We run porter and patient-transport services in hospitals and build our own equipment in our workshop. We need an electric tug with which one porter moves an occupied bed, riding along corridors and walking in lifts and wards.

1. Volume: 60 a year.
2. Load: a bed of up to 500 kg on the level, and 350 kg up 6 % ramps up to 30 m long. The porter weighs up to 120 kg. Count a quarter of the bed's weight on each castor.
3. Speed: at least 5 km/h on the level with the heaviest bed, and 6 km of such travel per battery.
4. Beds: frames differ by make. All have 150 mm castors up to 50 mm wide, on a track of 690 ± 20 mm. The bed overhangs the castor axle by up to 150 mm. Around the castors, 220 mm is clear under the frame.
5. The porter takes hold of the bed from the controls, ready to travel within 30 s.
6. Size: through doors 1,100 mm wide; no longer than 1,050 mm parked and 1,400 mm with the porter riding; no higher than 1,400 mm. The step is at most 110 mm high.
7. Mass: at most 210 kg with battery.
8. The porter may push or pull the handle with 400 N. The tug must not tip, and must not drive unless the porter stands or walks where he should.
9. Power: traction rated 700 W at 24 V. Use our 24 Ah packs, 160 × 120 mm across and 220 mm long, swapped by the porter.
10. Stopping: an emergency stop that doesn't rely on software. With power off, the tug holds a 350 kg bed on the ramp. With a flat battery, the bed can be set down and the tug freed to roll, by hand.
11. Environment: indoors, mopped floors, daily wiping with disinfectant.
12. Service: our technicians change the drive unit without dismantling the steering.

# The design

**What the ramp asks**

The ramp sizes the drive. I allow 190 kg for the tug. Bed, rider and tug are then 660 kg, and with 2 % rolling resistance the pull is 660 × 9.81 × 0.08 = 520 N. On a 200 mm wheel that is 52 N m. On the level with 500 kg it is 810 × 9.81 × 0.02 = 160 N, or 16 N m.

A 700 W motor turning the wheel at 159 rpm gives 42 N m, and 38 after a planetary gearbox of 1:20. That covers the level at 6.0 km/h. The ramp lies above the rating but well under the 120 N m peak, and 30 m takes about 18 s at full speed. Whether the motor bears that short overload, watched by a winding sensor, stays open until its heating is worked out.

Grip is the harder question. I estimate 110 kg on the drive wheel of the empty tug. A tug that only hooks onto the bed would need a friction of 520 / 1,080 = 0.48, doubtful on a mopped floor. It would also need a hook for every make of frame. The castors are what all the beds share, so I lift the two at one end.

The castors are picked up at the front of two legs and then drawn 73 mm towards the body. Drawing them in by 150 mm would put more weight on the drive, but leave only 23 mm between a bed that overhangs by 150 mm and the turned grips, which can crush a hand. The legs' wheels stand 614 mm ahead of the drive wheel, and the castor ends 155 mm behind them. A 350 kg bed then puts 175 × 155 / 614 = 44 kg on the drive, and the friction needed falls to 0.34.

**Taking hold of a castor**

A fixed wedge pushed under the wheel is simplest. But it pushes the bed away through the whole lift of 31 mm, and nothing holds the castor when the tug brakes. I use a tilting scoop in front of the castor and a jaw behind it. Open, the jaw's 4 mm bar lies 2 mm above the floor. The castor rolls over it, and the closing jaw lifts it into the scoop.

Both edges of the bar are bevelled at 15.5° down to 0.8 mm, so the step is 2.8 mm on the way in and out. A 75 mm radius under 1,226 N climbs it with 1,226 × 20.3 / 72.2 = 345 N. The bar is wear steel, since a plate that thin takes every castor on its edge. A whole castor's load on a tread of 30 mm bends it with 613 × (66.3 - 7.5) = 36 N m. Between two bevels, a bar of 24 mm would keep a section modulus of 21 mm³ and see 1,700 MPa. So it is 30 mm wide, which gives 38 mm³ and 940 MPa, against a yield of about 1,200. Its fatigue under daily lifts still has to be worked out.

A separate actuator for each jaw would make six to keep in step. Two pins on each scoop, running in bronze blocks, drive its jaw instead. One screw actuator of 2,000 N and 85 mm stroke works scoop and jaw, and a second of 73 mm stroke moves the carriage that bears them. Both lock themselves. I estimate 1,400 N for lifting and 1,550 N for drawing in.

The carriage runs on acetal sliders 230 mm long. The castor hangs 240 mm ahead of their middle, so their front ends carry 1,226 × 355 / 230 = 1,890 N in all. Shorter sliders would raise that and the friction with it. The travel actuator lies beside the carriage in the leg's outer beam, in line with the leg wheel. This keeps the leg 129 mm high, but the pull acts 110 mm off the carriage's middle, and the guides take the twist.

**One wheel, steered by hand**

Two driven wheels could steer by speed difference, but they need two motors and two brakes, and leave no steering without power. I take one wheel drive, 70 mm wide, under a sealed slewing ring of 200 mm. It turns 90° each way. The leg wheels don't swivel, so at full lock the tug turns about the point midway between them.

A hollow column joins the drive to the tiller and carries the tiller's lead down. Motor and brake leads rise into it, and all leave to the rear in a wide bow with slack for full lock. Two welded pins stop the steering there.

The drive hangs on four M10 screws from below. Its leads plug in inside the column, and the brake's release cable has to be unhooked. Ring, column and tiller stay in place when it comes off. Its 5 N m brake gives 100 N m at the wheel. Holding on the ramp takes 660 × 9.81 × 0.06 × 0.1 = 39. A hand lever at the rear releases it through a cable.

**A tiller for standing and for walking**

A rider needs an upright tiller that he can hold on to; a walking porter needs one that tilts back. It tilts 60° about a pin 545 mm up, and a gas spring raises it. A hand lever locks it upright. The grips are 627 mm above the pin and the lock acts on an arm of 46 mm, so a 400 N pull puts 5,500 N on the lock.

Pushed forward, the 60 × 40 × 3 tube leans on two polyurethane buffers 36 mm above the pin. The bending there is 400 × 591 = 236 N m, or 33 MPa.

The porter stands on a folding platform. Its arms rise from under the deck to a hinge in the gaps between the bays, so the step is 95 mm high although the hinge is at 108. Stowed, a plunger locks it. A hard pull would tip the empty tug backwards, so two rollers stand behind the drive wheel, 20 mm off the floor. A 400 N pull tips it with 425 N m at a grip height of 1.06 m and 469 N m at 1.17 m, against an estimated 570 N m of weight about them, the porter's included. The sum without him on the platform is still to be done.

Sensors see platform, rider, tiller and lock. A broken lead reads as off, and off alone never allows a drive.

**Made sixty times a year**

That number doesn't pay for casting tools. The frame is laser-cut and folded steel, welded and powder coated: 3 mm for the bays, 5 mm S355 for the legs. The slewing ring needs a flat seat, so the 20 mm plate above it is milled after welding. The carriages work close to the wet floor and slide, so they are stainless. Most pins and bushes are turned. Hood and cap are vacuum-formed ABS, 2.5 mm, which asks for draft: 3° on the hood, 5° on the cap.

Drive, ring, actuators, castors, tiller head and electronics modules are bought. The logic board is our own, because it has to keep four actuators in step.

The steering unit and the two carriage units go into the welded chassis from below. Leg wheels and platform come next, and then the drive comes in from below. Electrics and battery follow, then hood, turntable and tiller. The pack slides out to the left behind a quarter-turn latch.

**Against the brief**

One need is missed: leaving a bed that rolls freely. Each carriage pulls at it with 345 N on its way out from under the castor, and what holds the bed meanwhile has to be worked out. The model that follows doesn't have it, and I release it only with that.

- Load: level met, 16 of 38 N m. Ramp to be tested, 52 N m against a 38 N m rating, and for a friction of 0.34 on a mopped floor.
- Speed: met, 6.0 against 5 km/h. Range to be tested: 576 Wh × 0.8 usable × 0.7 efficiency / 160 N gives about 7 km.
- Beds: met for castors that stand lengthways. The narrowest opening is 107 mm, which leaves 87 for castor and fork at either end of the track's range, and the jaw rises to 193 of 220 mm. With the castor drawn in, the overhang may be 250 mm before the bed meets the turned grips. At 150 mm that leaves the 100 mm that ISO 13854 asks for a hand.
- Taking hold: 8.5 + 7.3 = 15.8 s at the actuators' rated speed, with the carriages stopped after 73 mm; under load to be tested. Running out and opening first takes as long again, 31.6 s in all, so the buyer must say whether it counts, or the actuators must be faster.
- Size: met. Width 984 of 1,100 mm, height 1,246 of 1,400, parked length 939 of 1,050, 1,256 of 1,400 with the platform down, step 95 of 110.
- Mass: met, 187.8 of 210 kg.
- Handle force: the tube takes it, 33 of 235 MPa; the lock's strength at 5,500 N needs a sum; tipping to be tested. Riding needs platform, rider and lock on, walking a tilted tiller; that logic is to be tested.
- Power and packs: met for 700 W at 24 V and packs of 160 × 120 × 220 mm; their plug and M5 inserts are to be agreed with the buyer.
- Stopping: two contacts cut all drives and drop the brake without software. Brake torque met, 100 against 39 N m; the tyre's grip, a friction of 0.26, to be tested. Scoops and brake have hand releases; working those of the scoops under a bed is to be tested.
- Disinfectant: to be tested on coated edges and welds.
- Drive change: the steering stays in place; reaching the plugs inside the column is to be tested.

Some weak spots stay open. A bed with all its brakes on can't be taken, because its castors must roll; the buyer must say whether the porter may release them. Two castors ask 690 N at the bar, a friction of 0.64 on the empty tug's drive wheel, so the porter needs a slow run-up. A free bed resists with only 98 N, so what keeps it from rolling away must be found too. Pushing the tug clear of a heavy bed without power is work for two, unless the travel actuators get a hand release. The castors leave over the bar's inner edge, where no run-up is possible. Without its bevel, that edge would be a step of 6 mm and ask 2 × 1,226 × 29.4 / 69 = 1,045 N; with it, two castors still ask 690 N. So the carriages run fully out before the bed is set down, and the logic board then draws them from under the castors one at a time, with 345 N each and a friction of 0.32. Half the gap between lip and bar, the bar itself and the castor's reach make 18.5 + 30 + 20.3 = 69 mm, so the 73 mm of travel just take the bar clear. A castor standing crossways doesn't fit. I'd ask the buyer whether the porter may roll such a bed straight first. Steering at a standstill may need 30 to 60 N m, up to 160 N a hand at the upright grips; the buyer must agree to that, or it needs power assistance. The leg wheel stands 107 mm outside the castor's middle and twists the leg; I want that calculated before release and measured on the first chassis.

design.py (build123d, millimetres) builds the pieces and their assembly, and ends with product, the parts list, where each made piece names the folder of its shop programs. Its other words: bodies: what moves as one, the first standing still; joins: how the copies of a body hold; joints: a tree, each at 0 in the pose drawn; stops: copies that meet at the end of a range; loops: pins that close a linkage; couples: gears, screws, belts and cables; rolls: how it runs on the floor; cables: drawn only; order: each copy with the way it comes from, and how far; show: about six seconds of the product at work; along: threaded on before the wire is fixed; carries: the load of its use; yearly: how many are made in a year; spec: the ratings, loads, sizes and flows of such a product; drives: what moves each axis; tools: tool points with their payload. Part 1 of 4:

FILE: design.py
"""Ride-on electric bed mover. x runs forward to the bed, y to the left, z up; x = 0 is the rear face of the bays."""
import functools
import math

from build123d import *

SIDES = (-1, 1)  # right, left
CLEAR = {3: 3.4, 4: 4.5, 5: 5.5, 6: 6.6, 8: 9, 10: 11}
PITCH = {3: 0.5, 4: 0.7, 5: 0.8, 6: 1, 8: 1.25, 10: 1.5}
RUN = 0.3  # play of a pin or slider in a laser-cut hole
CLIPS = {8: (16, 1), 12: (23, 1.3)}  # DIN 6799: groove, outside, thickness
RIVET_NUTS = {5: (7, 5, 11.5), 6: (9, 6, 14)}  # hole, where the thread starts, length

# Body
SILL, WALL_TOP, SIDE, FRONT, FRONT_T = 33, 340, 480, 298, 12
SKIN, SKIN_R = 3, 4
BAY_IN, CORNER_X, CORNER_Y = 205, 40, 447
GAP_END = 200  # depth of the gaps between the bays
CENTRE, CENTRE_T, CENTRE_X = 141, 10, 8
WINDOW, WINDOW_SIZE = (240, 312), (72, 36)  # cable window in the centre walls
SHELF_Z, SHELF_T, DROP_D = 150, 10, 25  # shelves
BEAM_DROP, LANE_DROP = (264, 450), (264, 405)  # their cable holes
PANEL_Y, PANEL_Z, PANEL_T, PANEL_RIM = (222, 439), (55, 316), 2, 22
PANEL_SCREWS = [(y, z) for y in (232, 429) for z in (65, 186, 307)]
GUARD_X, GUARD_SCREWS, RELEASE, RELEASE_SIZE = 45, [(28, 283), (28, 60)], (-89, 105), (11, 72)
GUARD_SLIT, GUARD_SLIT_W = [(121, 290), (131, 290), (131, 315)], 2.5
FRONT_PLATE_HALF, FRONT_PLATE_TOP = 135, 268
LIGHT_Z, LIGHT_SLOT, LIGHT_SCREW_Z = 246, (13, 115), 173
FIX_STUD = 11
LASER = (452, 290)  # y and z of the guide lasers
SENSOR_LEAD, SENSOR_LEAD_D = (16, 186), 12  # where the platform's two leads enter the left bay
FIX_Z, FIX_BAY, FIX_GUARD, FIX_FRONT, FIX_COLLAR, FIX_HOLE = 330, (249, 407), 100, 300, 7.3, 10  # the hood floats on the collars of its screws

# Legs
PLATE, PLATE_R, LEG_TOP, LEG_X, LEG_SEAM = 5, 5, 129, 46, 112
LANE, LANE_HALF, GUIDE_START, GUIDE_END = 345, 80, 160, 570  # the carriage's middle, half the room between its walls, and their ends
OPENING_X, OPENING_HALF, ROOF_END, ROOF_NOTCH = 350, 54, 479, (436, 67)
WHEEL_X, WHEEL_D, WHEEL_W, NOSE_R, BOSS_R = 762, 100, 34, 62, 32
AXLE_D, AXLE_END, WHEEL_PLAY = 12, 9.5, 1  # the play takes up the scatter of the welded fork
PAD_T, PAD_H, PAD_L, PAD_SCREW_Z, PAD_PITCH, PAD_SINK = 7, 22, 50, 42, 26, 0.5
NOTCH, CORNER_NOTCH = (404, 18, 17), 6  # x, width, height; and at the foot of the seam with the bay
STRIP_X, STRIP_Z, STRIP_H, STRIP_T, STRIP_R, STRIP_SCREWS = (38, 756), 99, 40, 12, 3, (79, 341, 571, 710)
STRIP_HOLES, STRIP_HOLE_D, STRIP_SINK = [(49, s * 9) for s in SIDES], 12, 1
BEAM_IN, BEAM_OUT = LANE + LANE_HALF + PLATE, SIDE - PLATE
BEAM = (BEAM_IN + BEAM_OUT) / 2

# Paddles
TRAVEL, TRAVEL_SPARE = (-43, 30), 3  # the actuator's limit switches end the travel, with a bed that overhangs by 150 still 100 from the turned grips; the guide slots run on past both ends
PADDLE_T, PADDLE_R, BOLT_HOLE = 4, 5, 8.2
CARRIAGE_X, CARRIAGE_HALF, CARRIAGE_Z, CARRIAGE_LIP, CARRIAGE_NOTCH, CARRIAGE_STEP = (297, 680), 70, (30, 121), 560, (450, 24), (620, 42)
SLIDER_X, SLIDER_Z, SLIDER_L, SLIDER_H, SLIDER_R, SLIDER_FLANGE, SLIDER_PITCH = 410, 89, 230, 24, 4, (34, 9.5), 190
SLIDER_T, SLIDER_HOLE, SLIDER_PLAY = LANE_HALF + PLATE - CARRIAGE_HALF, 15, 0.4
SLIDER_SLEEVE = (SLIDER_HOLE - 0.2, SLIDER_T + 0.2, 18, 1.5, 8)  # journal, its length, flange, its thickness, screw
SLIDER_SCREWS = [(SLIDER_X + s * SLIDER_PITCH / 2, SLIDER_Z) for s in SIDES]
SHAFT, SHAFT_D, EYE_D, ROD_W, TAIL_W, MOTOR_OFFSET = (345, 52), 16, 10, 12, 28, 37  # cross shaft and actuators
SCOOP, SCOOP_HALF, SCOOP_LUG, SCOOP_STROKE = (650, 80), 60.5, (-96, 18), 85  # at the actuator's limit switch, lip and jaw lie 2 above the floor
SCOOP_PAN = [(-80, 8), (-50, -49), (39, -49), (106, 31)]
SCOOP_SLEEVE = (14, 6, 22, 2, 8)
SCOOP_RIB = [(98, 15, 1.5), (95, 18, 1.5), (70, 0, 25)]  # the cheeks run out along the lip, as far as its bevel
SCOOP_KEEL = (25, 8)  # where the lugs end under the pan, and their depth there
LAND, LIP_BEVEL, BAR_BEVEL = 0.8, 11, 15.5  # of the scoop's lip and of both edges of the jaw's bar
# The jaw is drawn open, from its pivot: flat on the floor, so that the bed's castor rolls over its bar and drops between bar and lip.
# Closing, it lifts the castor, rolls it into the scoop and grips it: a wheel of 150 with the scoop 16 degrees short of shut.
JAW, JAW_SWING, JAW_DROP, JAW_ROOT, JAW_BAR, JAW_RAIL = (667, 54), 120, 52, (68, 85), (99, 129), 16
JAW_HALF = CARRIAGE_HALF + RUN + PADDLE_T
JAW_PIN, JAW_PIN_D, JAW_FLANGE, JAW_KEY = (47, -27), 14, (22, 3.5), (18, 2)  # the pin on the scoop that drives it, the flange, and pitch and size of the holes for a pin spanner
BLOCK, JAW_SLOT, JAW_RIM = (18, 20, 9.5), (13, 43), 6  # the pin's slide block, and its slot in the jaw's arm
CLAMP, CLAMP_T, LEAD_Z, LEAD_D = (305, 63), 12, 55, 5  # holds the carriage's lead low, so that its loop rolls at 7.5 diameters
TRAVEL_Y, TRAVEL_SHUT, ANCHOR_T, ANCHOR_SCREW_X, ANCHOR_THREAD = 455, 295, 15, 712, (14, 18)
ANCHOR_ROOM = ANCHOR_T + 1  # in its seat and in the actuator's fork: plate as rolled is up to 0.6 thicker
TRAVEL_STROKE = TRAVEL[1] - TRAVEL[0]
ANCHOR = (SHAFT[0] + TRAVEL[1] + TRAVEL_SHUT, SHAFT[1])
SEAT_T, SEAT_X, TENON = 8, (648, 740), (664, 688)  # the anchor's seat under the leg's top
SEAT_Z = LEG_TOP - PLATE - SEAT_T
LUG = (SCOOP[0] + SCOOP_LUG[0], SCOOP[1] + SCOOP_LUG[1])
SCOOP_SHUT = math.dist(SHAFT, LUG)

# Drive and steering
AXIS, DRIVE_D, TYRE_W, DRIVE_TOP, DRIVE_PLATE_T, DRIVE_PILOT, GEARING = 148, 200, 70, 219, 15, (99.9, 10), 20
DRIVE_FLANGE_T, DRIVE_SCREWS = 15, [(s * x, y) for x, y in ((75, -45), (52, 70)) for s in SIDES]  # from below, past the wheel: the drive comes off alone
MOTOR_PLUG, BRAKE_PLUG = (0, 0, 24, 28), (20, -4, 14, 22)  # on the pilot: x, y, diameter, height
RELEASE_X, RELEASE_SWING, RELEASE_L, RELEASE_T, RELEASE_ARM, RELEASE_SCREWS = 36, 70, 80, 6, 9, [(26, 158), (46, 158)]  # the brake's hand lever, in the guard's slot
RELEASE_WEB, RELEASE_STOP, BRAKE_ARM, BRAKE_STOP, BRAKE_LIFT, BOWDEN_D = 135, 150, 74, 40, 8, 4  # heights of the bracket's web and cable stop; the brake's own lever, its cable stop and its swing
RELEASE_W, RELEASE_SWITCH = 10, (-34, -14, -17, -7)  # the hand lever's width, and the ends, bottom and top of the switch under it
RING_BORE, RING_MID, RING_D, RING_H, RING_STEP, INNER_PCD, OUTER_PCD = 100, 150, 200, 28, 2, 128, 180
RING_Z = DRIVE_TOP + DRIVE_PLATE_T
RECESS_D, RECESS, CLAMP_HOLES = RING_D + 0.1, 3, [(-110, s * 110) for s in SIDES]  # the ring's seat, milled after welding, and the holes that it is clamped by
BEARING_Z, BEARING_T, BEARING_HOLE = RING_Z + RING_STEP + RING_H - RECESS, 20, 156
FINGER, STOP_D, STOP_SPIGOT, STOP_R, STOP_L, STEER = (128, 20), 20, 16, 118, 40, 90  # the finger's radius and half its angle
STEER_SENSOR, STEER_REACH = 121, BEARING_Z + BEARING_T - RING_Z - 2  # sees the finger within 20 degrees of straight ahead
FLANGE_T, COLUMN_D, COLUMN_WALL, COLUMN_SPIGOT, COLUMN_PILOT, COLUMN_HOLES, COLUMN_HOLE_D, CABLE_BORE = 10, 110, 8, 99.8, 3, (312, 345), 25, 60
TABLE_SCREWS, TABLE_DOWELS, DOWEL_D = [(a * 27, b * 58) for a in SIDES for b in SIDES], [(s * 66, 0) for s in SIDES], 6

# Turntable and tiller
TABLE_Z, TABLE_D, TABLE_T = 454, 210, 6
CHEEK_IN, CHEEK_TOP, BRIDGE_X, BRIDGE_T, BUFFER_Z, CAP_SCREWS = 41, 562, (104, 177), 10, 581, [(160, -22), (160, 22)]
BRIDGE_TOP = CHEEK_TOP + BRIDGE_T / 2
BUFFERS = [(s * 15, BUFFER_Z) for s in SIDES]  # each bears beside a side wall of the tube
PIVOT, PIVOT_D, BUSH_D, TILT = (76, 545), 16, 20, 60
TUBE, TUBE_WALL, TUBE_R, TUBE_Z, TUBE_SCREW_Z, TUBE_HOLE, HEAD_SCREWS = (40, 60), 3, 4, (495, 1045), 922, (970, 3), (1002, 1030)
SLIT_X, SLIT_Z, SLIT_W = -14, (956, 990), 3
TILT_STOP_D, TILT_STOP_ARM = 16, 42
STRUT_FOOT, STRUT_EYE, STRUT_STOP, STRUT_PIN_D, EYE_PIN_D, GAS_EYE_W = (31, 487), (45, 790), (34, 527), 10, 8, 13
STRUT_WEB, STRUT_WEB_SPAN, STRUT_HALF, STRUT_R, GUIDE_PITCH, GUIDE_BUSH = -25, (181, 331), 40.5, 4.5, 34, (7, 3.8, 14, 1.2, 5)
GUIDE_Y = STRUT_HALF - SKIN - 0.5
GUIDE_SPARE, SWING_SPARE = (1, 3), (1, 3)  # the strut's slots run on past full tilt and past upright, where the buffers give
LUG_T, LUG_Z, TOOTH = 8, (-14, 22), (-21, -1)  # the tiller's lug, from the eye; its tail is the lock's tooth
LUG_SLOT = (LUG_T + 0.4, LUG_Z[1] - LUG_Z[0] + 1.6, 1.5)
LOCK_PIVOT, LOCK_KNOB, LOCK_T, LOCK_SWING = 318, (-8, 44), 6, 20
HOOK, HOOK_PLAY, HOOK_RAMP = (30.5, 52), 0.2, [(-4.5, -32), (6, -52)]  # radii of the lock lever's hook, its gap to the seat, and the ramp under it
LOCK_SENSOR, LOCK_SENSOR_ENDS = (-26, -58), (-12, 28)  # its screw on the seat; it sees the lever's leg only when that is shut
STUD_HOLE = 5.97  # for the self-clinching stud M6 that the lock lever turns on
TILT_SENSOR = (98, 507)  # sees the tube's tail from 3 to 57 degrees
JUNCTION, JUNCTION_SIZE, JUNCTION_SCREW, JUNCTION_PITCH, JUNCTION_PLUG = 67, (22, 72, 20), 30, 16, (12, 20)  # the tiller's leads plug in here, under the cap
HEAD_Z, HEAD_HALF, HEAD_SEAM, THROTTLE, THROTTLE_SWING, PAD_TRAVEL, HEIGHT = 987, 38, 68, (66, 1172), 25, 3, 1246

# Hood and cap
HOOD_Z, HOOD_WALL, HOOD_GAP, HOOD_EDGE, DRAFT = (313, 452), 2.5, 7.5, 12, 3
HOOD_KNEE, HOOD_SLOPE, GROOVE_Y, GROOVE_R, GROOVE_END, GROOVE_SLOPE = (42, 361), 10, 174.5, 23.5, (205, 398), 40
DISPLAY, DISPLAY_SIZE, DISPLAY_BODY, DISPLAY_PITCH, BUTTONS, BUTTON_D = (128, 356), 122, 100, 112, [(29, 312), (29, 358)], 22
STOP_BUTTON = (195, 236)  # on the hood's slope
READER, READER_D, READER_T = (130, -314), 176, 1
CAP_Z, CAP_R, CAP_EDGE, CAP_DRAFT = 466, 104, 38, 5
CAP_SLOTS = [(BRIDGE_X[0] - 4, 51.5), (BRIDGE_X[0] + 16, 31)]  # x of the end and half the width: for the cheeks, and for the buffer plate

# Platform
HINGE, HINGE_Y, HINGE_T, ARM_T, FOLD = (0, 108), 172, 8, 8, 90
HINGE_SLEEVE, HINGE_FOOT, HINGE_SENSOR = (16, 10, 24, 2, 8), (30, 138), (-28, 81)
CATCH, CATCH_THREAD, CATCH_PIN, CATCH_STROKE, QUADRANT = (-14, 68), 10, 5, 6, (51, 225, 352)  # the plunger that holds it stowed, and radius and angles of the arm's quadrant
RIDER_SENSOR, RIDER_SIZE, RIDER_PITCH = (-260, 78), (56, 14, 10), 40  # feels the rider's weight bend the left rib
DECK_TOP, DECK_T, DECK_X, DECK_HALF, BARE_X, TAPE_T = 94, 6, (-425, -42), 348, (-314, -160), 1
RIB_IN, RIB_T, ARM_SCREWS = HINGE_Y - 1, 8, [(-145, 74), (-78, 74)]
ROLLER, ROLLER_D, ROLLER_W, ROLLER_SLEEVE = (-396, 43), 46, 15, (12, 16, 17, 2, 6)
# A rider's pull of 400 N tips the empty machine back with 425 N m. It then stands on two rollers behind the drive wheel,
# about which its weight and his hold 570 N m. They run 20 above the floor, which clears the foot of a ramp of 6% on a worn tyre
TAIL_ROLLER, OUTRIGGER_T, OUTRIGGER_END = (-85, 43), 10, (80, 60)
OUTRIGGER_IN = CENTRE - CENTRE_T - OUTRIGGER_T
DECK_CASTOR = dict(at=(-358, 278), height=DECK_TOP - DECK_T, wheel=65, width=28, trail=28, holes=(70, 70), skew=45, screw=6, plate=2, crown=30, turn=0)
BAY_CASTOR = dict(at=(95, 325), height=SHELF_Z, wheel=100, width=32, trail=35, holes=(80, 60), skew=0, screw=8, plate=4, crown=36, turn=180)

# Electrics
BAY_FLOOR = SHELF_Z + SHELF_T
PACK_X, PACK_SIZE, TRAY_T, LATCH, DRAWER_T = 140, (160, 220, 120), 2, (240, 222), 2
LATCH_DEPTH, POLES, POLE_D, POLE_Z, POLE_TOP = 12.2, (-10, 10), 6, 18, 36
PACK_Z = BAY_FLOOR + TRAY_T
TRAY_Y, TRAY_H = (SIDE - PACK_SIZE[1] + 5, SIDE - SKIN - 1), PACK_SIZE[2] / 2 + TRAY_T + 0.5  # two trays, one upside down, make a tunnel
DRAWER_SCREWS = [(PACK_X + a * 62, PACK_Z + z) for a in SIDES for z in (20, 100)]
PACK_GRIP, SOCKET_Y, SOCKET_PITCH = (PACK_X, PACK_Z + 70), 232, 64
MOUNT_T, MOUNT_SCREWS = 8, [(28, 222), (240, 222), (28, 420), (240, 456)]
CONTROLLER, CONTACTOR, FUSE = (100, -280), (215, -258), (215, -312)
CONTROLLER_FEET, SMALL_FEET = [(-70, -38), (70, 38)], [(-27, 0), (27, 0)]
FEET = [(at[0] + x, at[1] + y) for at, feet in ((CONTROLLER, CONTROLLER_FEET), (CONTACTOR, SMALL_FEET), (FUSE, SMALL_FEET)) for x, y in feet]
CONTROLLER_BOX, CONTACTOR_BOX, FUSE_BOX, STUD_H = (124, 86, 40), (38, 34, 55), (40, 44, 22), 8
CONTROLLER_STUDS = {"plus": (45, -25, 12), "plus tap": (54, -8, 8), "minus": (45, 25, 12), "motor": (10, 0, 22), "brake": (-20, 25, 12), "coil": (-20, -25, 10), "can": (-45, -25, 10), "coil return": (-45, 25, 10), "logic minus": (-50, 0, 10)}
CONTACTOR_STUDS = {"out": (-11, -7, 11), "in": (11, -7, 11), "coil": (6, 10, 8), "coil return": (-6, 10, 8)}
FUSE_STUDS = {"out": (-12, -5, 11), "in": (12, -5, 11), "logic": (-14, -17, 7), "paddles in": (-12, 14, 7), "paddles out": (12, -17, 7)}
BOARD, BOARD_SIZE, BOARD_R, BOARD_T, BOARD_LIFT = (148, -395), (190, 100), 3, 1.6, 10
BOARD_HOLES = [(a * 90, b * 45) for a in SIDES for b in SIDES]
POWER_PLUGS = {"paddles": (-70, -38), "logic": (-78, 4)}
ACTUATOR_PLUGS = {name: (34 * k - 38, -38) for k, name in enumerate(("left scoop", "left travel", "right scoop", "right travel"))}
SIGNAL_PLUGS = {name: (14 * (k - 5.5), 40) for k, name in enumerate(
    ("controller", "coil", "right light", "reader", "stop", "display", "left light", "platform", "rider", "steering", "left laser", "right laser"))} | {"main switch": (-76, 24)}
TILLER_PLUG = (-42, 24)
POWER_PLUG_H, SIGNAL_PLUG_H = 22, 11
MOUNT_TOP = BAY_FLOOR + MOUNT_T
BOARD_TOP = MOUNT_TOP + BOARD_LIFT + BOARD_T

UP, DOWN, AHEAD, BACK, LEFT, RIGHT = (0, 0, 1), (0, 0, -1), (1, 0, 0), (-1, 0, 0), (0, 1, 0), (0, -1, 0)
ON = (Align.CENTER, Align.CENTER, Align.MIN)
UNDER = (Align.CENTER, Align.CENTER, Align.MAX)


# Sketching helpers

def polar(r, angle, centre=(0, 0)):
    return centre[0] + r * math.cos(math.radians(angle)), centre[1] + r * math.sin(math.radians(angle))


def bearing(start, end):
    """The angle of the line from start to end."""
    return math.degrees(math.atan2(end[1] - start[1], end[0] - start[0]))


def circle_of(pcd, count, first):
    return [polar(pcd / 2, first + 360 * k / count) for k in range(count)]


def outline(points):
    """A polygon; a third number rounds that corner."""
    with BuildSketch(mode=Mode.PRIVATE) as sketch:
        Polygon(*[p[:2] for p in points], align=None)
        for p in points:
            if len(p) > 2:
                fillet(sketch.vertices().sort_by_distance((p[0], p[1], 0))[0], p[2])
    face = sketch.face()
    return face if face.normal_at().Z > 0 else -face


def both_sides(half):
    """A half outline and its mirror image in y."""
    return half + [(p[0], -p[1], *p[2:]) for p in reversed(half)]


def span(u0, u1, v0, v1, r=0):
    return outline([(u, v, r)[:3 if r else 2] for u, v in ((u0, v0), (u1, v0), (u1, v1), (u0, v1))])


def folded(points, t, r):
    """Section of bent sheet: one face follows the points, the metal lies to their right, r is the inside radius."""
    ways = [(Vector(b) - Vector(a)).normalized() for a, b in zip(points, points[1:])]
    face, back = [], []
    for p, u, v in zip(points, ways[:1] + ways, ways + ways[-1:]):
        shift, turn = Vector(u.Y + v.Y, -u.X - v.X) * (t / (1 + u.dot(v))), u.cross(v).Z
        radii = () if abs(turn) < 1e-6 else (r, r + t) if turn > 0 else (r + t, r)
        face.append((*p, *radii[:1]))
        back.append((p[0] + shift.X, p[1] + shift.Y, *radii[1:]))
    return outline(face + back[::-1])


def arc_slot(r, first, last, width):
    with BuildSketch(mode=Mode.PRIVATE) as sketch:
        with BuildLine(mode=Mode.PRIVATE) as line:
            CenterArc((0, 0), r, first, last - first)
        SlotArc(line.edge(), width)
    return sketch.face()


def holes(spots, d):
    """Round holes in the open sketch."""
    with Locations(*spots):
        Circle(d / 2, mode=Mode.SUBTRACT)


def bores(plane, spots, d, depth):
    """Round holes in the open part, depth to each side of the plane."""
    with Locations(*[plane * Pos(*p) for p in spots]):
        Cylinder(d / 2, 2 * depth, mode=Mode.SUBTRACT)


def countersinks(plane, spots, d, sink=0):
    """For ISO 10642 heads, so far under the plane."""
    with Locations(*[plane * Pos(*p) for p in spots]):
        Cone(d / 2, 1.12 * d + sink, 0.62 * d + sink, align=UNDER, mode=Mode.SUBTRACT)


def spin(profile, mode=Mode.ADD):
    """Revolves (radius, z) about z in the open part."""
    revolve(Plane.XZ * outline(profile), Axis.Z, mode=mode)


def cut_across(face, y0, y1, mode=Mode.SUBTRACT):
    """Takes a side view's face from y0 to y1 through the open part."""
    extrude(Plane.XZ.offset(-y0) * face, y1 - y0, dir=LEFT, mode=mode)


def facing(point, way, x_dir=None):
    """A place whose z points that way."""
    return Location(Plane(point, x_dir=x_dir or (LEFT if abs(way[0]) > 0.99 else AHEAD), z_dir=way))


def at_y(spot, y):
    return spot[0], y, spot[1]


def outward(s):
    return 0, s, 0


# Worked-out places

def strut_at(tilt):
    """Length and forward lean of the strut with the tiller tilted back."""
    eye = Vector(PIVOT) + (Vector(STRUT_EYE) - Vector(PIVOT)).rotate(Axis.Z, tilt) - Vector(STRUT_FOOT)
    return eye.length, math.degrees(math.atan2(eye.X, eye.Y))


def lug_angle(length):
    """At the scoop's pivot, between cross shaft and lug, with the actuator so long."""
    far, near = math.dist(SCOOP, SHAFT), math.hypot(*SCOOP_LUG)
    return math.degrees(math.acos((far ** 2 + near ** 2 - length ** 2) / (2 * far * near)))


STRUT_L, STRUT_LEAN = strut_at(0)
STRUT_STROKE, STRUT_SWING = STRUT_L - strut_at(TILT)[0], STRUT_LEAN - strut_at(TILT)[1]
SCOOP_RISE, SCOOP_OPEN = bearing(SHAFT, LUG), lug_angle(SCOOP_SHUT + SCOOP_STROKE) - lug_angle(SCOOP_SHUT)
STRUT = Location(at_y(STRUT_FOOT, 0), (0, STRUT_LEAN, 0))
SLOPE = Location(at_y(HOOD_KNEE, 0), (0, -HOOD_SLOPE, 0)) * Pos(0, 0, HOOD_EDGE)  # the hood's top face
DISPLAY_WINDOW = (SLOPE * Pos(*DISPLAY, -HOOD_WALL / 2)).position
DISPLAY_SCREWS = [(DISPLAY[0] + a * DISPLAY_PITCH / 2, DISPLAY[1] + b * DISPLAY_PITCH / 2) for a in SIDES for b in SIDES]
INNER_SCREWS, OUTER_SCREWS = circle_of(INNER_PCD, 6, 30), circle_of(OUTER_PCD, 8, 22.5)
TILT_STOP = polar((TUBE[0] + TILT_STOP_D) / 2, TILT, polar(TILT_STOP_ARM, TILT - 90, PIVOT))
STOP_PINS = [polar(STOP_R, s * (STEER + FINGER[1] + math.degrees(math.asin(STOP_D / 2 / STOP_R)))) for s in SIDES]
LIP_RISE = bearing(*SCOOP_PAN[2:])
DRIVE_PIN = (SCOOP[0] + JAW_PIN[0], SCOOP[1] + JAW_PIN[1])
SLOT_RISE = bearing(JAW, DRIVE_PIN)
BLOCK_Y = (SCOOP_HALF + PADDLE_T + JAW_HALF + RUN) / 2
JAW_KEY_HOLES = circle_of(JAW_KEY[0], 2, 90)
PAD_SCREWS = [(s * PAD_PITCH / 2, PAD_SCREW_Z) for s in SIDES]
JUNCTION_SCREWS = [(JUNCTION, s * JUNCTION_SCREW) for s in SIDES]
RIDER_SCREWS = [(RIDER_SENSOR[0] + s * RIDER_PITCH / 2, RIDER_SENSOR[1]) for s in SIDES]


def corner(s):
    """The slanted rear corner of a bay: z looks out, y up."""
    way = Vector(CORNER_Y - SIDE, s * CORNER_X, 0).normalized()
    return Plane((CORNER_X / 2, s * (CORNER_Y + SIDE) / 2, 0), x_dir=Vector(UP).cross(way), z_dir=way)


def castor_holes(castor, s=0):
    x, y = (castor["at"][0], s * castor["at"][1]) if s else (0, 0)
    spots = [Vector(a * castor["holes"][0] / 2, b * castor["holes"][1] / 2).rotate(Axis.Z, castor["skew"]) for a in SIDES for b in SIDES]
    return [(x + p.X, y + p.Y) for p in spots]


# Welded chassis

def make_front_wall():
    with BuildPart() as part:
        with BuildSketch(Plane.YZ):
            inner, outer, roof = LANE - LANE_HALF - PLATE, SIDE - SKIN, LEG_TOP - PLATE
            notch = [(inner, SLIDER_Z - 12), (inner - 9, SLIDER_Z - 12, 4), (inner - 9, SLIDER_Z + 12, 4), (inner, SLIDER_Z + 12)]  # the slider's screw passes here
            half = [(inner, SILL), *notch, (inner, LEG_SEAM), (inner + PLATE, LEG_SEAM), (inner + PLATE, roof, 3), (outer, roof), (outer, WALL_TOP)]
            add(outline(half + [(-p[0], *p[1:]) for p in reversed(half)]))
            holes([(s * LASER[0], LASER[1]) for s in SIDES], 12)
            holes([(s * FIX_FRONT, FIX_Z) for s in SIDES], 5)
        extrude(amount=-FRONT_T)
    return part.part


def make_front_plate():
    with BuildPart() as part:
        with BuildSketch(Plane.YZ):
            add(span(-FRONT_PLATE_HALF, FRONT_PLATE_HALF, SILL, FRONT_PLATE_TOP, 3))
        extrude(amount=FRONT_T)
    return part.part


def make_centre_wall():
    with BuildPart() as part:
        with BuildSketch(Plane.XZ):
            add(span(CENTRE_X, FRONT - FRONT_T, SILL, WALL_TOP))
            with Locations(WINDOW):
                RectangleRounded(*WINDOW_SIZE, 5, mode=Mode.SUBTRACT)
            holes(GUARD_SCREWS, 6)
            holes(RELEASE_SCREWS, 5)
        extrude(amount=CENTRE_T / 2, both=True)
    return part.part


def bearing_plate_blank():
    with BuildPart() as part:
        with BuildSketch():
            add(span(CENTRE_X + 7 - AXIS, FRONT - FRONT_T - AXIS, CENTRE_T - CENTRE, CENTRE - CENTRE_T))
            holes([(0, 0)], BEARING_HOLE)
            holes(OUTER_SCREWS + CLAMP_HOLES, CLEAR[8])
            holes(STOP_PINS, STOP_SPIGOT)
            holes([(STEER_SENSOR, 0)], 8)
        extrude(amount=BEARING_T)
    return part.part


def make_bearing_plate():
    with BuildPart() as part:
        add(bearing_plate_blank())
        bores(Plane.XY, [(0, 0)], RECESS_D, RECESS)
    return part.part


def make_outrigger():
    (x, z), (front, top) = TAIL_ROLLER, OUTRIGGER_END
    with BuildPart() as part:
        with BuildSketch(Plane.XZ):
            add(outline([(x - 12, z - 13, 11), (0, SILL, 50), (front, SILL), (front, top, 6), (0, top, 50), (x - 12, z + 11, 11)]))
            holes([TAIL_ROLLER], 6)
        extrude(amount=OUTRIGGER_T / 2, both=True)
    return part.part


def make_stop_pin():
    r, spigot, top = STOP_D / 2, (STOP_SPIGOT - 0.1) / 2, BEARING_T - 2
    with BuildPart() as part:
        spin([(0, -STOP_L), (r - 1, -STOP_L), (r, 1 - STOP_L), (r, 0), (spigot, 0), (spigot, top - 1), (spigot - 1, top), (0, top)])
    return part.part


@functools.cache
def bay_shell():
    """What the left and the right shell share, drawn on the left."""
    with BuildPart() as part:
        with BuildSketch(Plane.XY.offset(SILL)):
            add(folded([(GAP_END, CENTRE), (GAP_END, BAY_IN), (0, BAY_IN), (0, CORNER_Y), (CORNER_X, SIDE), (FRONT, SIDE)], SKIN, SKIN_R))
        extrude(amount=WALL_TOP - SILL)
        cut_across(span(LEG_X, FRONT, SILL, LEG_SEAM), SIDE - SKIN - 1, SIDE)
        with BuildSketch(Plane.YZ):
            add(span(PANEL_Y[0] + PANEL_RIM, PANEL_Y[1] - PANEL_RIM, PANEL_Z[0] + PANEL_RIM, PANEL_Z[1] - PANEL_RIM, 10))
        extrude(amount=SKIN, mode=Mode.SUBTRACT)
        bores(Plane.YZ, PANEL_SCREWS + [(y, FIX_Z) for y in FIX_BAY], RIVET_NUTS[5][0], SKIN)
        with BuildSketch(corner(1)):
            with Locations((0, LIGHT_Z)):
                SlotOverall(LIGHT_SLOT[1], LIGHT_SLOT[0], rotation=90)
        extrude(amount=-SKIN, mode=Mode.SUBTRACT)
        bores(corner(1), [(0, LIGHT_SCREW_Z)], CLEAR[6], SKIN)
    return part.part


def make_right_bay():
    with BuildPart() as part:
        add(bay_shell())
        mirror(about=Plane.XZ, mode=Mode.REPLACE)
    return part.part


def make_left_bay():
    with BuildPart() as part:
        add(bay_shell())
        cut_across(span(PACK_X - PACK_SIZE[0] / 2 - 3, LATCH[0] + 14, BAY_FLOOR - 1, PACK_Z + PACK_SIZE[2] + 2, 3), SIDE - SKIN, SIDE)  # battery opening
        bores(Plane.XZ.offset(-BAY_IN), [SENSOR_LEAD], SENSOR_LEAD_D, SKIN)
    return part.part


def make_guard():
    half = CENTRE + SKIN
    with BuildPart() as part:
        with BuildSketch(Plane.XY.offset(SILL)):
            add(folded([(GUARD_X, -half), (0, -half), (0, half), (GUARD_X, half)], SKIN, SKIN_R))
        extrude(amount=WALL_TOP - SILL)
        with BuildSketch(Plane.YZ):
            with Locations(RELEASE):
                SlotOverall(RELEASE_SIZE[1], RELEASE_SIZE[0], rotation=90)
            with BuildSketch(mode=Mode.PRIVATE) as side:
                add(folded(GUARD_SLIT, GUARD_SLIT_W, 3))
                add(span(OUTRIGGER_IN - 1, OUTRIGGER_IN + OUTRIGGER_T + 1, 0, OUTRIGGER_END[1] + 2, 2))  # for the outrigger
                mirror(about=Plane.YZ)
            add(side.sketch)
        extrude(amount=SKIN, mode=Mode.SUBTRACT)
        bores(Plane.YZ, [(s * FIX_GUARD, FIX_Z) for s in SIDES], RIVET_NUTS[5][0], SKIN)
        bores(Plane.XZ, GUARD_SCREWS, CLEAR[6], half)
    return part.part


def make_panel():
    with BuildPart() as part:
        with BuildSketch(Plane.YZ):
            add(span(*PANEL_Y, *PANEL_Z, 6))
            holes(PANEL_SCREWS, CLEAR[5])
        extrude(amount=PANEL_T / 2, both=True)
    return part.part


def make_shelf():
    near, far, inner, outer = SKIN, FRONT - FRONT_T, BAY_IN + SKIN, SIDE - SKIN
    with BuildPart() as part:
        with BuildSketch():
            add(outline([(near, inner, 6), (near, CORNER_Y - 2, 6), (CORNER_X + 2, outer, 6), (far, outer), (far, CENTRE), (GAP_END + SKIN, CENTRE), (GAP_END + SKIN, inner)]))
            holes(castor_holes(BAY_CASTOR, 1), 8)
            holes(MOUNT_SCREWS + [(PACK_X + s * SOCKET_PITCH / 2, SOCKET_Y) for s in SIDES], 5)
            holes([BEAM_DROP, LANE_DROP], DROP_D)
        extrude(amount=SHELF_T / 2, both=True)
    return part.part


def make_gap_floor():
    half = (BAY_IN - CENTRE) / 2
    with BuildPart() as part:
        with BuildSketch():
            add(outline([(2, -half + SKIN + 1, 3), (GUARD_X + 2, -half + SKIN + 1), (GUARD_X + 2, -half), (GAP_END, -half), (GAP_END, half, 6), (2, half, 3)]))
            with Locations((20, 8)):
                SlotOverall(24, 8, rotation=90, mode=Mode.SUBTRACT)
        extrude(amount=PLATE / 2, both=True)
    return part.part


def nose(rear, axle):
    """Side view of a leg's wall, from the given rear points round the wheel."""
    with BuildSketch(mode=Mode.PRIVATE) as sketch:
        top = WHEEL_D / 2 + NOSE_R
        add(outline(rear + [(WHEEL_X - 1, top), (WHEEL_X + NOSE_R, top, NOSE_R), (WHEEL_X + NOSE_R, SILL)]))
        with Locations((WHEEL_X, WHEEL_D / 2)):
            Circle(BOSS_R)
        holes([(WHEEL_X, WHEEL_D / 2)], axle)
    return sketch.face()


def guide_slot():
    """The leg's two slots are welded in line on a bar that passes through both."""
    reach = SLIDER_L / 2 + TRAVEL_SPARE
    return span(SLIDER_X - reach + TRAVEL[0], SLIDER_X + reach + TRAVEL[1], SLIDER_Z - (SLIDER_H + SLIDER_PLAY) / 2, SLIDER_Z + (SLIDER_H + SLIDER_PLAY) / 2, 3)


@functools.cache
def leg():
    inner = LANE - LANE_HALF - PLATE
    with BuildPart() as part:
        with BuildSketch(Plane.YZ.offset(LEG_X)):
            add(folded([(inner, SILL), (inner, LEG_TOP), (SIDE, LEG_TOP), (SIDE, 0)], PLATE, PLATE_R))
        extrude(amount=WHEEL_X + NOSE_R - LEG_X)
        foot = [(LEG_X + CORNER_NOTCH, SILL), (LEG_X + CORNER_NOTCH, SILL + CORNER_NOTCH), (LEG_X, SILL + CORNER_NOTCH)]
        cut_across(nose([*foot, (LEG_X, LEG_SEAM), (FRONT, LEG_SEAM), (FRONT, LEG_TOP), (WHEEL_X - 1, LEG_TOP)], AXLE_END), inner, SIDE, Mode.INTERSECT)
        cut_across(span(0, GUIDE_START, 0, LEG_TOP), inner, LANE)
        cut_across(outline([(ROOF_END, LEG_TOP), (ROOF_END, LEG_SEAM), (GUIDE_END, LEG_SEAM, 12), (GUIDE_END, SILL, 15), (GUIDE_END - 20, SILL), (GUIDE_END - 20, 0), (900, 0), (900, LEG_TOP)]), inner, LANE + LANE_HALF)
        cut_across(guide_slot(), inner, LANE)
        with BuildSketch(Plane.XY.offset(LEG_TOP)):
            add(outline([(OPENING_X, LANE - OPENING_HALF, 6), (ROOF_END, LANE - OPENING_HALF), (ROOF_END, LANE + OPENING_HALF), (OPENING_X, LANE + OPENING_HALF, 6)]))
            add(span(ROOF_NOTCH[0], ROOF_END + 10, LANE - ROOF_NOTCH[1], LANE + ROOF_NOTCH[1], 5))  # room for a hand at the scoop's release when it is drawn in
            with Locations((ANCHOR_SCREW_X, TRAVEL_Y)):
                Circle(CLEAR[8] / 2)
        extrude(amount=-PLATE, mode=Mode.SUBTRACT)
        with BuildSketch(Plane.XZ.offset(-SIDE)):
            with Locations((NOTCH[0], SILL)):
                SlotOverall(2 * NOTCH[2] + 2, NOTCH[1] - 2, rotation=90)
        extrude(amount=PLATE, mode=Mode.SUBTRACT)
        bores(Plane.XZ.offset(-SIDE), [(x, STRIP_Z) for x in STRIP_SCREWS], 5, PLATE)
        bores(Plane.XZ.offset(-SIDE), SLIDER_SCREWS, SLIDER_SLEEVE[2] + 1, PLATE)  # for the sliders' sleeves and screws, behind the rubbing strip
    return part.part


def make_left_leg():
    return leg()


def make_right_leg():
    with BuildPart() as part:
        add(leg())
        mirror(about=Plane.XZ, mode=Mode.REPLACE)
    return part.part


def make_middle_wall():
    lifted, roof, step = SHAFT[1] + SHAFT_D / 2 + 2, LEG_TOP - PLATE, SHAFT[0] + TRAVEL[1] + SHAFT_D
    with BuildPart() as part:
        with BuildSketch(Plane.XZ):
            add(nose([(step + 10, SILL), (step, lifted, 8), (GUIDE_START, lifted, 6), (GUIDE_START, SHELF_Z), (FRONT - FRONT_T - 1, SHELF_Z), (FRONT - FRONT_T - 1, roof), (WHEEL_X - 1, roof)], AXLE_D))
            add(guide_slot(), mode=Mode.SUBTRACT)
        extrude(amount=PLATE / 2, both=True)
    return part.part


def make_guide_stay():  # ties the tail of the leg's inner wall to the shelf
    with BuildPart() as part:
        with BuildSketch(Plane.XZ):
            add(span(GUIDE_START, FRONT - FRONT_T, SLIDER_Z + SLIDER_H / 2 + 2, SHELF_Z))
        extrude(amount=PLATE / 2, both=True)
    return part.part


def make_anchor_seat():
    with BuildPart() as part:
        with BuildSketch():
            add(span(*SEAT_X, BEAM_IN - TRAVEL_Y, BEAM_OUT - PLATE_R - TRAVEL_Y))
            add(span(TENON[0] - 0.1, TENON[1] + 0.1, -ANCHOR_ROOM / 2, ANCHOR_ROOM / 2), mode=Mode.SUBTRACT)
            holes([(ANCHOR_SCREW_X, 0)], CLEAR[8])
        extrude(amount=SEAT_T / 2, both=True)
    return part.part


def make_gusset():
    with BuildPart() as part:
        with BuildSketch():
            add(outline([(0, 0), (GUIDE_END - 20 - FRONT, 0), (GUIDE_END - 20 - FRONT, -15, 8), (0, -60)]))
        extrude(amount=PLATE / 2, both=True)
    return part.part


def make_nose_guard():
    with BuildPart() as part:
        with BuildSketch(Plane.XZ):
            add(folded([(-20, NOSE_R), (NOSE_R, NOSE_R), (NOSE_R, SILL - WHEEL_D / 2)], SKIN, NOSE_R - SKIN))
        extrude(amount=(BEAM_OUT - BEAM_IN) / 2, both=True)
        bores(Plane.YZ.offset(NOSE_R), [(y, z - WHEEL_D / 2) for y, z in PAD_SCREWS], 4, SKIN)
    return part.part


def make_nose_pad():
    with BuildPart() as part:
        with BuildSketch(Plane.XZ):
            RectangleRounded(PAD_T, PAD_H, 2)
        extrude(amount=PAD_L / 2, both=True)
        face, screws = Plane.YZ.offset(PAD_T / 2), [(y, z - SILL - PAD_H / 2) for y, z in PAD_SCREWS]
        bores(face, screws, CLEAR[4], PAD_T)
        countersinks(face, screws, 4, PAD_SINK)
    return part.part


def make_rubbing_strip():
    with BuildPart() as part:
        with BuildSketch(Plane.YZ.offset(STRIP_X[0])):
            RectangleRounded(STRIP_T, STRIP_H, STRIP_R)
        extrude(amount=STRIP_X[1] - STRIP_X[0])
        face, screws = Plane.XZ.offset(STRIP_T / 2), [(x, 0) for x in STRIP_SCREWS]
        bores(face, screws, CLEAR[5], STRIP_T)
        countersinks(face, screws, 5, STRIP_SINK)
        bores(face, STRIP_HOLES, STRIP_HOLE_D, STRIP_T)
    return part.part


def make_wheel_axle():  # g6 for two bearings 6001
    """It lies in both walls; its screw draws the shoulder at z = 0 against the outer one."""
    r, neck, start, end = (AXLE_D - 0.02) / 2, (AXLE_END - 0.05) / 2, BEAM_IN - PLATE - BEAM_OUT, PLATE - 0.5
    with BuildPart() as part:
        spin([(0, start), (r - 0.7, start), (r, start + 0.7), (r, 0), (neck, 0), (neck, end - 0.4), (neck - 0.4, end), (3, end), (3, end - 12), (2.5, end - 12), (2.5, end - 16), (0, end - 17.5)])
    return part.part


# Turned pins and sleeves

def sleeve(d, length, flange, t, screw):
    """A flanged sleeve that a screw clamps on z = 0."""
    bore = (screw + 0.4) / 2
    with BuildPart() as part:
        spin([(bore, 0), (d / 2 - 0.3, 0), (d / 2, 0.3), (d / 2, length), (flange / 2, length), (flange / 2, length + t - 0.3), (flange / 2 - 0.3, length + t), (bore, length + t)])
    return part.part


def spacer(d, bore, length, edge=0.3):
    with BuildPart() as part:
        Cylinder(d / 2, length, align=ON)
        Hole(bore / 2)
        chamfer(part.edges().filter_by(GeomType.CIRCLE), edge)
    return part.part


def groove(clip, z):
    """The groove for an E-clip that starts at z."""
    spin([(clip / 2, z), (20, z), (20, z + CLIPS[clip][1] + 0.05), (clip / 2, z + CLIPS[clip][1] + 0.05)], Mode.SUBTRACT)


def clevis_pin(d, grip, clip, head):
    """Head under z = 0, E-clip just beyond the grip."""
    r, end = (d - 0.05) / 2, grip + 4
    with BuildPart() as part:
        spin([(0, -head), (d / 2 + 1.5, -head), (d / 2 + 2, 0.5 - head), (d / 2 + 2, 0), (r, 0), (r, end - 0.7), (r - 0.7, end), (0, end)])
        groove(clip, grip + 0.2)
    return part.part


def make_scoop_sleeve():
    return sleeve(*SCOOP_SLEEVE)


def make_hinge_sleeve():
    return sleeve(*HINGE_SLEEVE)


def make_roller_sleeve():
    return sleeve(*ROLLER_SLEEVE)


def make_guide_bush():
    return sleeve(*GUIDE_BUSH)


def shoulder_nut(length):
    """A flanged journal, tapped M8, that a screw from behind draws onto z = 0."""
    r, (flange, t) = (JAW_PIN_D - 0.05) / 2, JAW_FLANGE
    with BuildPart() as part:
        spin([(4, 0), (r - 0.4, 0), (r, 0.4), (r, length), (flange / 2, length), (flange / 2, length + t - 0.3), (flange / 2 - 0.3, length + t), (4, length + t)])
        bores(Plane.XY.offset(length + t), JAW_KEY_HOLES, JAW_KEY[1], t)
    return part.part


def make_jaw_pivot():
    return shoulder_nut(JAW_HALF + RUN - CARRIAGE_HALF)


def make_jaw_pin():
    return shoulder_nut(JAW_HALF + RUN - SCOOP_HALF - PADDLE_T)


def make_slider_sleeve():  # carries the load, and keeps the screw's preload off the acetal
    return sleeve(*SLIDER_SLEEVE)


def make_wheel_spacer():
    return spacer(15.5, 12.1, (BEAM_OUT - BEAM_IN - WHEEL_W - WHEEL_PLAY) / 2)


def make_strut_spacer():
    return spacer(13, STRUT_PIN_D + 0.2, STRUT_HALF - SKIN - GAS_EYE_W / 2 - 0.5)


def make_shaft_spacer():
    return spacer(21, 16.5, CARRIAGE_HALF - PADDLE_T - TAIL_W / 2 - 2.5)


def make_pivot_pin():
    return clevis_pin(PIVOT_D, 2 * (CHEEK_IN + PLATE), 12, 3)


def make_anchor_pin():
    return clevis_pin(SHAFT_D, TAIL_W, 12, 2)


def make_lug_pin():
    return clevis_pin(EYE_D, ROD_W + 1 + 2 * PADDLE_T, 8, 2)


# Paddles

SHAFT_CLIPS = [-CARRIAGE_HALF - 1.55, PADDLE_T - CARRIAGE_HALF + 0.2]
EYE_CLIP = TRAVEL_Y - LANE + ROD_W / 2 + 0.3


def make_cross_shaft():
    start, shoulder, end, r, tip = -CARRIAGE_HALF - 5, TRAVEL_Y - LANE - ROD_W / 2 - 0.3, EYE_CLIP + 4, SHAFT_D / 2, (EYE_D - 0.05) / 2
    with BuildPart() as part:
        spin([(0, start), (r - 0.7, start), (r, start + 0.7), (r, shoulder - 0.7), (r - 0.7, shoulder), (tip, shoulder), (tip, end - 0.7), (tip - 0.7, end), (0, end)])
        for z in SHAFT_CLIPS:
            groove(12, z)
        groove(8, EYE_CLIP)
    return part.part


def make_carriage():
    (x0, x1), (z0, z1), half = CARRIAGE_X, CARRIAGE_Z, CARRIAGE_HALF
    bend = PADDLE_T + PADDLE_R
    roof_end, ear = CARRIAGE_LIP - bend - 3, z1 - bend - 1
    with BuildPart() as part:
        with BuildSketch(Plane.YZ.offset(x0)):
            add(folded([(-half, z0), (-half, z1), (half, z1), (half, z0)], PADDLE_T, PADDLE_R))
        extrude(amount=x1 - x0)
        step = [(CARRIAGE_STEP[0] - 20, z0, 15), (*CARRIAGE_STEP, 15), (x1, CARRIAGE_STEP[1], 13)]  # the jaw's slide block passes under it
        cut_across(outline([(x0, z0, 6), *step, (x1, ear, 20), (roof_end, ear), (roof_end, z1), (x0, z1)]), -half, half, Mode.INTERSECT)
        cut_across(folded([(roof_end, z1), (CARRIAGE_LIP, z1), (CARRIAGE_LIP, z1 - 24)], PADDLE_T, PADDLE_R), bend + 3 - half, half - bend - 3, Mode.ADD)
        with BuildSketch(Plane.XY.offset(z1)):
            add(span(CARRIAGE_NOTCH[0], CARRIAGE_LIP + 10, -CARRIAGE_NOTCH[1], CARRIAGE_NOTCH[1], 6))
        extrude(amount=-30, mode=Mode.SUBTRACT)
        for spots, d in (([SHAFT], SHAFT_D + 0.1), ([SCOOP, JAW] + SLIDER_SCREWS, BOLT_HOLE), ([CLAMP], 4)):
            for s in SIDES:
                bores(Plane.XZ.offset(s * half), spots, d, PADDLE_T)
    return part.part


def make_slider():
    """Its flange runs between carriage and wall, its tongue in the wall's slot."""
    with BuildPart() as part:
        with BuildSketch():
            RectangleRounded(SLIDER_L, SLIDER_FLANGE[0], SLIDER_R)
        extrude(amount=SLIDER_FLANGE[1])
        with BuildSketch():
            RectangleRounded(SLIDER_L, SLIDER_H, SLIDER_R)
        extrude(amount=SLIDER_T)
        bores(Plane.XY, [(s * SLIDER_PITCH / 2, 0) for s in SIDES], SLIDER_HOLE, SLIDER_T)
    return part.part


def scoop_pan_blank():
    with BuildPart() as part:
        with BuildSketch(Plane.XZ):
            add(folded(SCOOP_PAN, PADDLE_T, PADDLE_R))
        extrude(amount=SCOOP_HALF, both=True)
    return part.part


def bevel(side, angle):
    """What is ground off a plate that ends at x = 0 and lies to that side of y = 0."""
    return outline([(0, side * LAND), (3, side * LAND), (3, side * (PADDLE_T + 1)), (-(PADDLE_T + 1 - LAND) / math.tan(math.radians(angle)), side * (PADDLE_T + 1))])


def make_scoop_pan():
    with BuildPart() as part:
        add(scoop_pan_blank())
        cut_across(Location(SCOOP_PAN[-1], LIP_RISE) * bevel(-1, LIP_BEVEL), -SCOOP_HALF, SCOOP_HALF)  # open, this face lies level
    return part.part


def make_scoop_cheek():
    with BuildPart() as part:
        with BuildSketch(Plane.XZ):
            add(outline([(-85, 8, 4), (-52.5, -53, 9), (41, -53, 9), *SCOOP_RIB, (32, 23, 20), (-72, 24, 8)]))
            add(arc_slot(math.dist(SCOOP, JAW), bearing(SCOOP, JAW), bearing(SCOOP, JAW) + SCOOP_OPEN, 16), mode=Mode.SUBTRACT)  # for the head of the jaw's pivot screw
            holes([(0, 0)], SCOOP_SLEEVE[0] + 0.1)
            holes([JAW_PIN], BOLT_HOLE)
        extrude(amount=PADDLE_T / 2, both=True)
    return part.part

def make_scoop_lug():
    """It wraps round the pan's heel, which carries the actuator's push to the cheeks as a beam."""
    top, foot = Vector(SCOOP_PAN[0]), Vector(SCOOP_PAN[1])
    down, sole = (foot - top).normalized(), foot.Y - PADDLE_T
    back = top + Vector(down.Y, -down.X) * PADDLE_T
    heel = back + down * ((sole - back.Y) / down.Y)
    (x, z), (end, depth) = SCOOP_LUG, SCOOP_KEEL
    with BuildPart() as part:
        with BuildSketch(Plane.XZ):
            add(outline([(back.X, back.Y), (heel.X, sole, PADDLE_R + PADDLE_T), (end, sole), (end, sole - depth / 2, 2), (heel.X - depth, sole - depth, 12),
                         (x - 10, z - 6, 9), (x - 10, z + 10, 9.5), (x + 10, z + 10, 9)]))
            holes([SCOOP_LUG], EYE_D)
        extrude(amount=PADDLE_T / 2, both=True)
    return part.part


def jaw_blank():
    with BuildPart() as part:
        with BuildSketch():
            add(span(JAW_ROOT[0], JAW_BAR[1], -JAW_HALF, JAW_HALF, 2))
            add(span(0, JAW_BAR[0], JAW_RAIL - JAW_HALF, JAW_HALF - JAW_RAIL, 5), mode=Mode.SUBTRACT)
        extrude(amount=PADDLE_T)
    return part.part


def make_jaw():
    with BuildPart() as part:
        add(jaw_blank())
        cut_across(Pos(JAW_BAR[1], 0) * bevel(1, BAR_BEVEL), -JAW_HALF, JAW_HALF)
        inside = JAW_HALF - JAW_RAIL - 1
        cut_across(Location((JAW_BAR[0], 0), 180) * bevel(-1, BAR_BEVEL), -inside, inside)  # the castor leaves over this edge
    return part.part


def make_jaw_arm():
    """Open, the ears steer the castor onto the bar; shut, the arms lie against the carriage and take its side load."""
    sole, root, slot = PADDLE_T - JAW_DROP, JAW_ROOT[1], Rot(0, 0, SLOT_RISE - JAW_SWING)
    half, end = BLOCK[1] / 2 + JAW_RIM, JAW_SLOT[1] + JAW_RIM
    tail = [(*tuple((slot * Pos(u, v)).position)[:2], r) for u, v, r in ((1, half, 3), (-15, half, 9), (-15, -half, 14), (end, -half, 7))]
    with BuildPart() as part:
        with BuildSketch(Plane.XZ):
            add(outline([(root, sole), (root, -35, 5), (99, 9, 3), (84, 14, 3), (46, -9, 20), *tail, (-15, sole, 7)]))
            add(slot * span(*JAW_SLOT, -(BLOCK[1] + RUN) / 2, (BLOCK[1] + RUN) / 2, 0.5), mode=Mode.SUBTRACT)
            holes([(0, 0)], JAW_PIN_D)
        extrude(amount=PADDLE_T / 2, both=True)
    return part.part


def make_jaw_block():
    with BuildPart() as part:
        with BuildSketch():
            Rectangle(*BLOCK[:2])
            holes([(0, 0)], JAW_PIN_D)
        extrude(amount=BLOCK[2] / 2, both=True)
    return part.part


def make_anchor():
    (x, z), top, screw_x = ANCHOR, SEAT_Z, ANCHOR_SCREW_X
    tenon = [(TENON[1], top), (TENON[1], top + SEAT_T - 1, 1), (TENON[0], top + SEAT_T - 1, 1), (TENON[0], top)]
    with BuildPart() as part:
        with BuildSketch(Plane.XZ):
            add(outline([(x - 14, z - 14, 13), (x + 14, z - 14, 13), (screw_x - 8, top - 32, 10), (screw_x + 14, top - 24, 8), (SEAT_X[1], top - 8), (SEAT_X[1], top), *tenon, (x - 14, top)]))
            holes([ANCHOR], SHAFT_D)
        extrude(amount=ANCHOR_T / 2, both=True)
        with Locations((screw_x, 0, top)):
            Hole(4, ANCHOR_THREAD[0])
            Hole(3.4, ANCHOR_THREAD[1])
    return part.part


def actuator_case(shut, stroke, motor):
    """Screw actuator along z from its tail eye, which lies along y; the motor stands beside the tube."""
    with BuildPart() as part:
        cut_across(outline([(-13, -13, 12.5), (13, -13, 12.5), (13, 17), (-13, 17)]), -TAIL_W / 2, TAIL_W / 2, Mode.ADD)
        cut_across(span(-14, 14, -14, 16), -ANCHOR_ROOM / 2, ANCHOR_ROOM / 2)
        bores(Plane.XZ, [(0, 0)], SHAFT_D + 0.05, TAIL_W)
        with BuildSketch(Plane.XY.offset(16)):
            SlotCenterPoint((motor[0] / 2, motor[1] / 2), motor, 36)
        extrude(amount=26)
        with Locations((*motor, 42)):
            Cylinder(16.5, 64, align=ON)
        spin([(0, 42), (14, 42), (14, shut - 20), (12, shut - 18), (9.05, shut - 18), (9.05, 70 + stroke), (11.5, 70 + stroke), (11.5, 50), (4, 50), (4, 66 + stroke), (0, 66 + stroke)])
    return part.part


def actuator_rod(shut, stroke):
    """Push tube with its nut, drawn in; its eye lies at z = shut."""
    with BuildPart() as part:
        spin([(4.2, 50), (11.3, 50), (11.3, 70), (9, 70), (9, shut + 8), (7, shut + 10), (0, shut + 10), (0, 68 + stroke), (4.2, 68 + stroke)])
        for s in SIDES:
            cut_across(span(-10, 10, shut - 42, shut + 11), *sorted((s * ROD_W / 2, s * 10)))
        bores(Plane.XZ, [(0, shut)], EYE_D + 3, ROD_W)
    return part.part


def make_eye_bush():
    return ring(EYE_D, EYE_D + 3, -ROD_W / 2, ROD_W / 2)


def make_travel_actuator():
    return actuator_case(TRAVEL_SHUT, TRAVEL_STROKE, (MOTOR_OFFSET, 0))


def make_travel_rod():
    return actuator_rod(TRAVEL_SHUT, TRAVEL_STROKE)


def make_scoop_actuator():
    with BuildPart() as part:
        add(actuator_case(SCOOP_SHUT, SCOOP_STROKE, (0, MOTOR_OFFSET)))
        add(ring(27, 34, SCOOP_SHUT - 38, SCOOP_SHUT - 24))  # the hand release, reached through the carriage's notch
    return part.part


def make_scoop_rod():
    return actuator_rod(SCOOP_SHUT, SCOOP_STROKE)


# Wheel drive: z runs along the axle to the motor's tail, y up

def ring(bore, outside, z0, z1):
    with BuildPart() as part:
        spin([(bore / 2, z0), (outside / 2, z0), (outside / 2, z1), (bore / 2, z1)])
    return part.part


def make_drive_housing():
    top = DRIVE_TOP - DRIVE_D / 2
    with BuildPart() as part:
        with BuildSketch(Plane.XY.offset(40)):
            add(outline([(-58, 0), (58, 0), (60, top - DRIVE_FLANGE_T), (-60, top - DRIVE_FLANGE_T)]))
            holes([(0, 0)], 110)
        extrude(amount=18)
        spin([(49, -50), (55, -50), (55, 38), (62, 38), (62, 78), (16, 78), (16, 69), (49, 69), (49, -11), (16, -11), (16, -20), (49, -20)])
        with PolarLocations(62, 9, 180, 180, endpoint=True):
            with Locations((0, 0, 68)):
                Box(6, 4, 20)
        flange = Plane.XZ.offset(-top)
        with BuildSketch(flange):
            add(outline([(87, 58, 12), (87, 30, 20), (62, -82, 12), (-62, -82, 12), (-87, 30, 20), (-87, 58, 12)]))
            holes([(x, -y) for x, y in DRIVE_SCREWS], CLEAR[10])
        extrude(amount=DRIVE_FLANGE_T)
        with BuildSketch(flange):
            Circle(DRIVE_PILOT[0] / 2)
        extrude(amount=-DRIVE_PILOT[1])
        chamfer(part.edges().sort_by(Axis.Y)[-1], 1)
    return part.part


def make_stator():
    with BuildPart() as part:
        spin([(29, 2), (49, 2), (49, 56), (29, 56)])
        for z in (-6, 56):
            spin([(32, z), (45, z), (45, z + 8), (32, z + 8)])
    return part.part


def make_rotor():
    with BuildPart() as part:
        spin([(0, -45), (6, -45), (6, -22), (7.47, -22), (7.47, -10.5), (10, -10.5), (10, 2), (28.5, 2), (28.5, 56), (10, 56), (10, 68.5), (7.47, 68.5), (7.47, 82), (35, 82), (35, 86), (5, 86), (5, 116), (0, 116)])
    return part.part


def make_planet_carrier():
    with BuildPart() as part:
        spin([(0, -52), (42, -52), (42, -46), (0, -46)])
        with PolarLocations(27.5, 3):
            with Locations((0, 0, -46)):
                Cylinder(21, 23, align=ON)
    return part.part


def make_drive_hub():
    with BuildPart() as part:
        spin([(0, -60), (64, -60), (85, -35), (85, 35), (70, 35), (70, 19), (66, 19), (66, -19), (70, -19), (70, -36), (58, -52), (0, -52)])
    return part.part


def make_drive_tyre():
    with BuildPart() as part:
        spin([(85, -TYRE_W / 2), (DRIVE_D / 2, -TYRE_W / 2, 5), (DRIVE_D / 2, TYRE_W / 2, 5), (85, TYRE_W / 2)])
    return part.part


def make_hub_bearing():
    return ring(110.06, 140, -8, 8)


def make_rotor_bearing():
    return ring(15, 32, 0, 9)


def make_brake():
    with BuildPart() as part:
        spin([(38, 78), (48, 78), (48, 106), (6, 106), (6, 86.3), (38, 86.3)])
        z = -RELEASE[0]
        cut_across(span(-BRAKE_ARM, -25, z + 3, z + 9), BRAKE_STOP - 12, BRAKE_STOP - 6, Mode.ADD)
        cut_across(span(-BRAKE_ARM - 5, -BRAKE_ARM + 5, z - 5, z + 9), BRAKE_STOP - 12, BRAKE_STOP, Mode.ADD)  # stop for the release cable's sheath
        bores(Plane.XZ.offset(-BRAKE_STOP), [(-BRAKE_ARM, z)], BOWDEN_D + 0.2, 12)
    return part.part


def make_brake_lever():
    """A cam ring that lifts the brake's armature."""
    with BuildPart() as part:
        with BuildSketch(Plane.XY.offset(-RELEASE[0])):
            Circle(53)
            add(span(-BRAKE_ARM - 6, 0, -6, 6, 4))
            holes([(0, 0)], 96.2)
            holes([(-BRAKE_ARM, 0)], 5)
        extrude(amount=2.5, both=True)
    return part.part


def round_plug(d, height):
    """A keyed plug on its socket."""
    with BuildPart() as part:
        spin([(0, 0), (d / 2 - 2, 0), (d / 2 - 2, 4), (d / 2, 4), (d / 2, 0.6 * height), (d / 2 - 3, height), (0, height)])
    return part.part


def make_motor_plug():
    return round_plug(*MOTOR_PLUG[2:])


def make_brake_plug():
    return round_plug(*BRAKE_PLUG[2:])
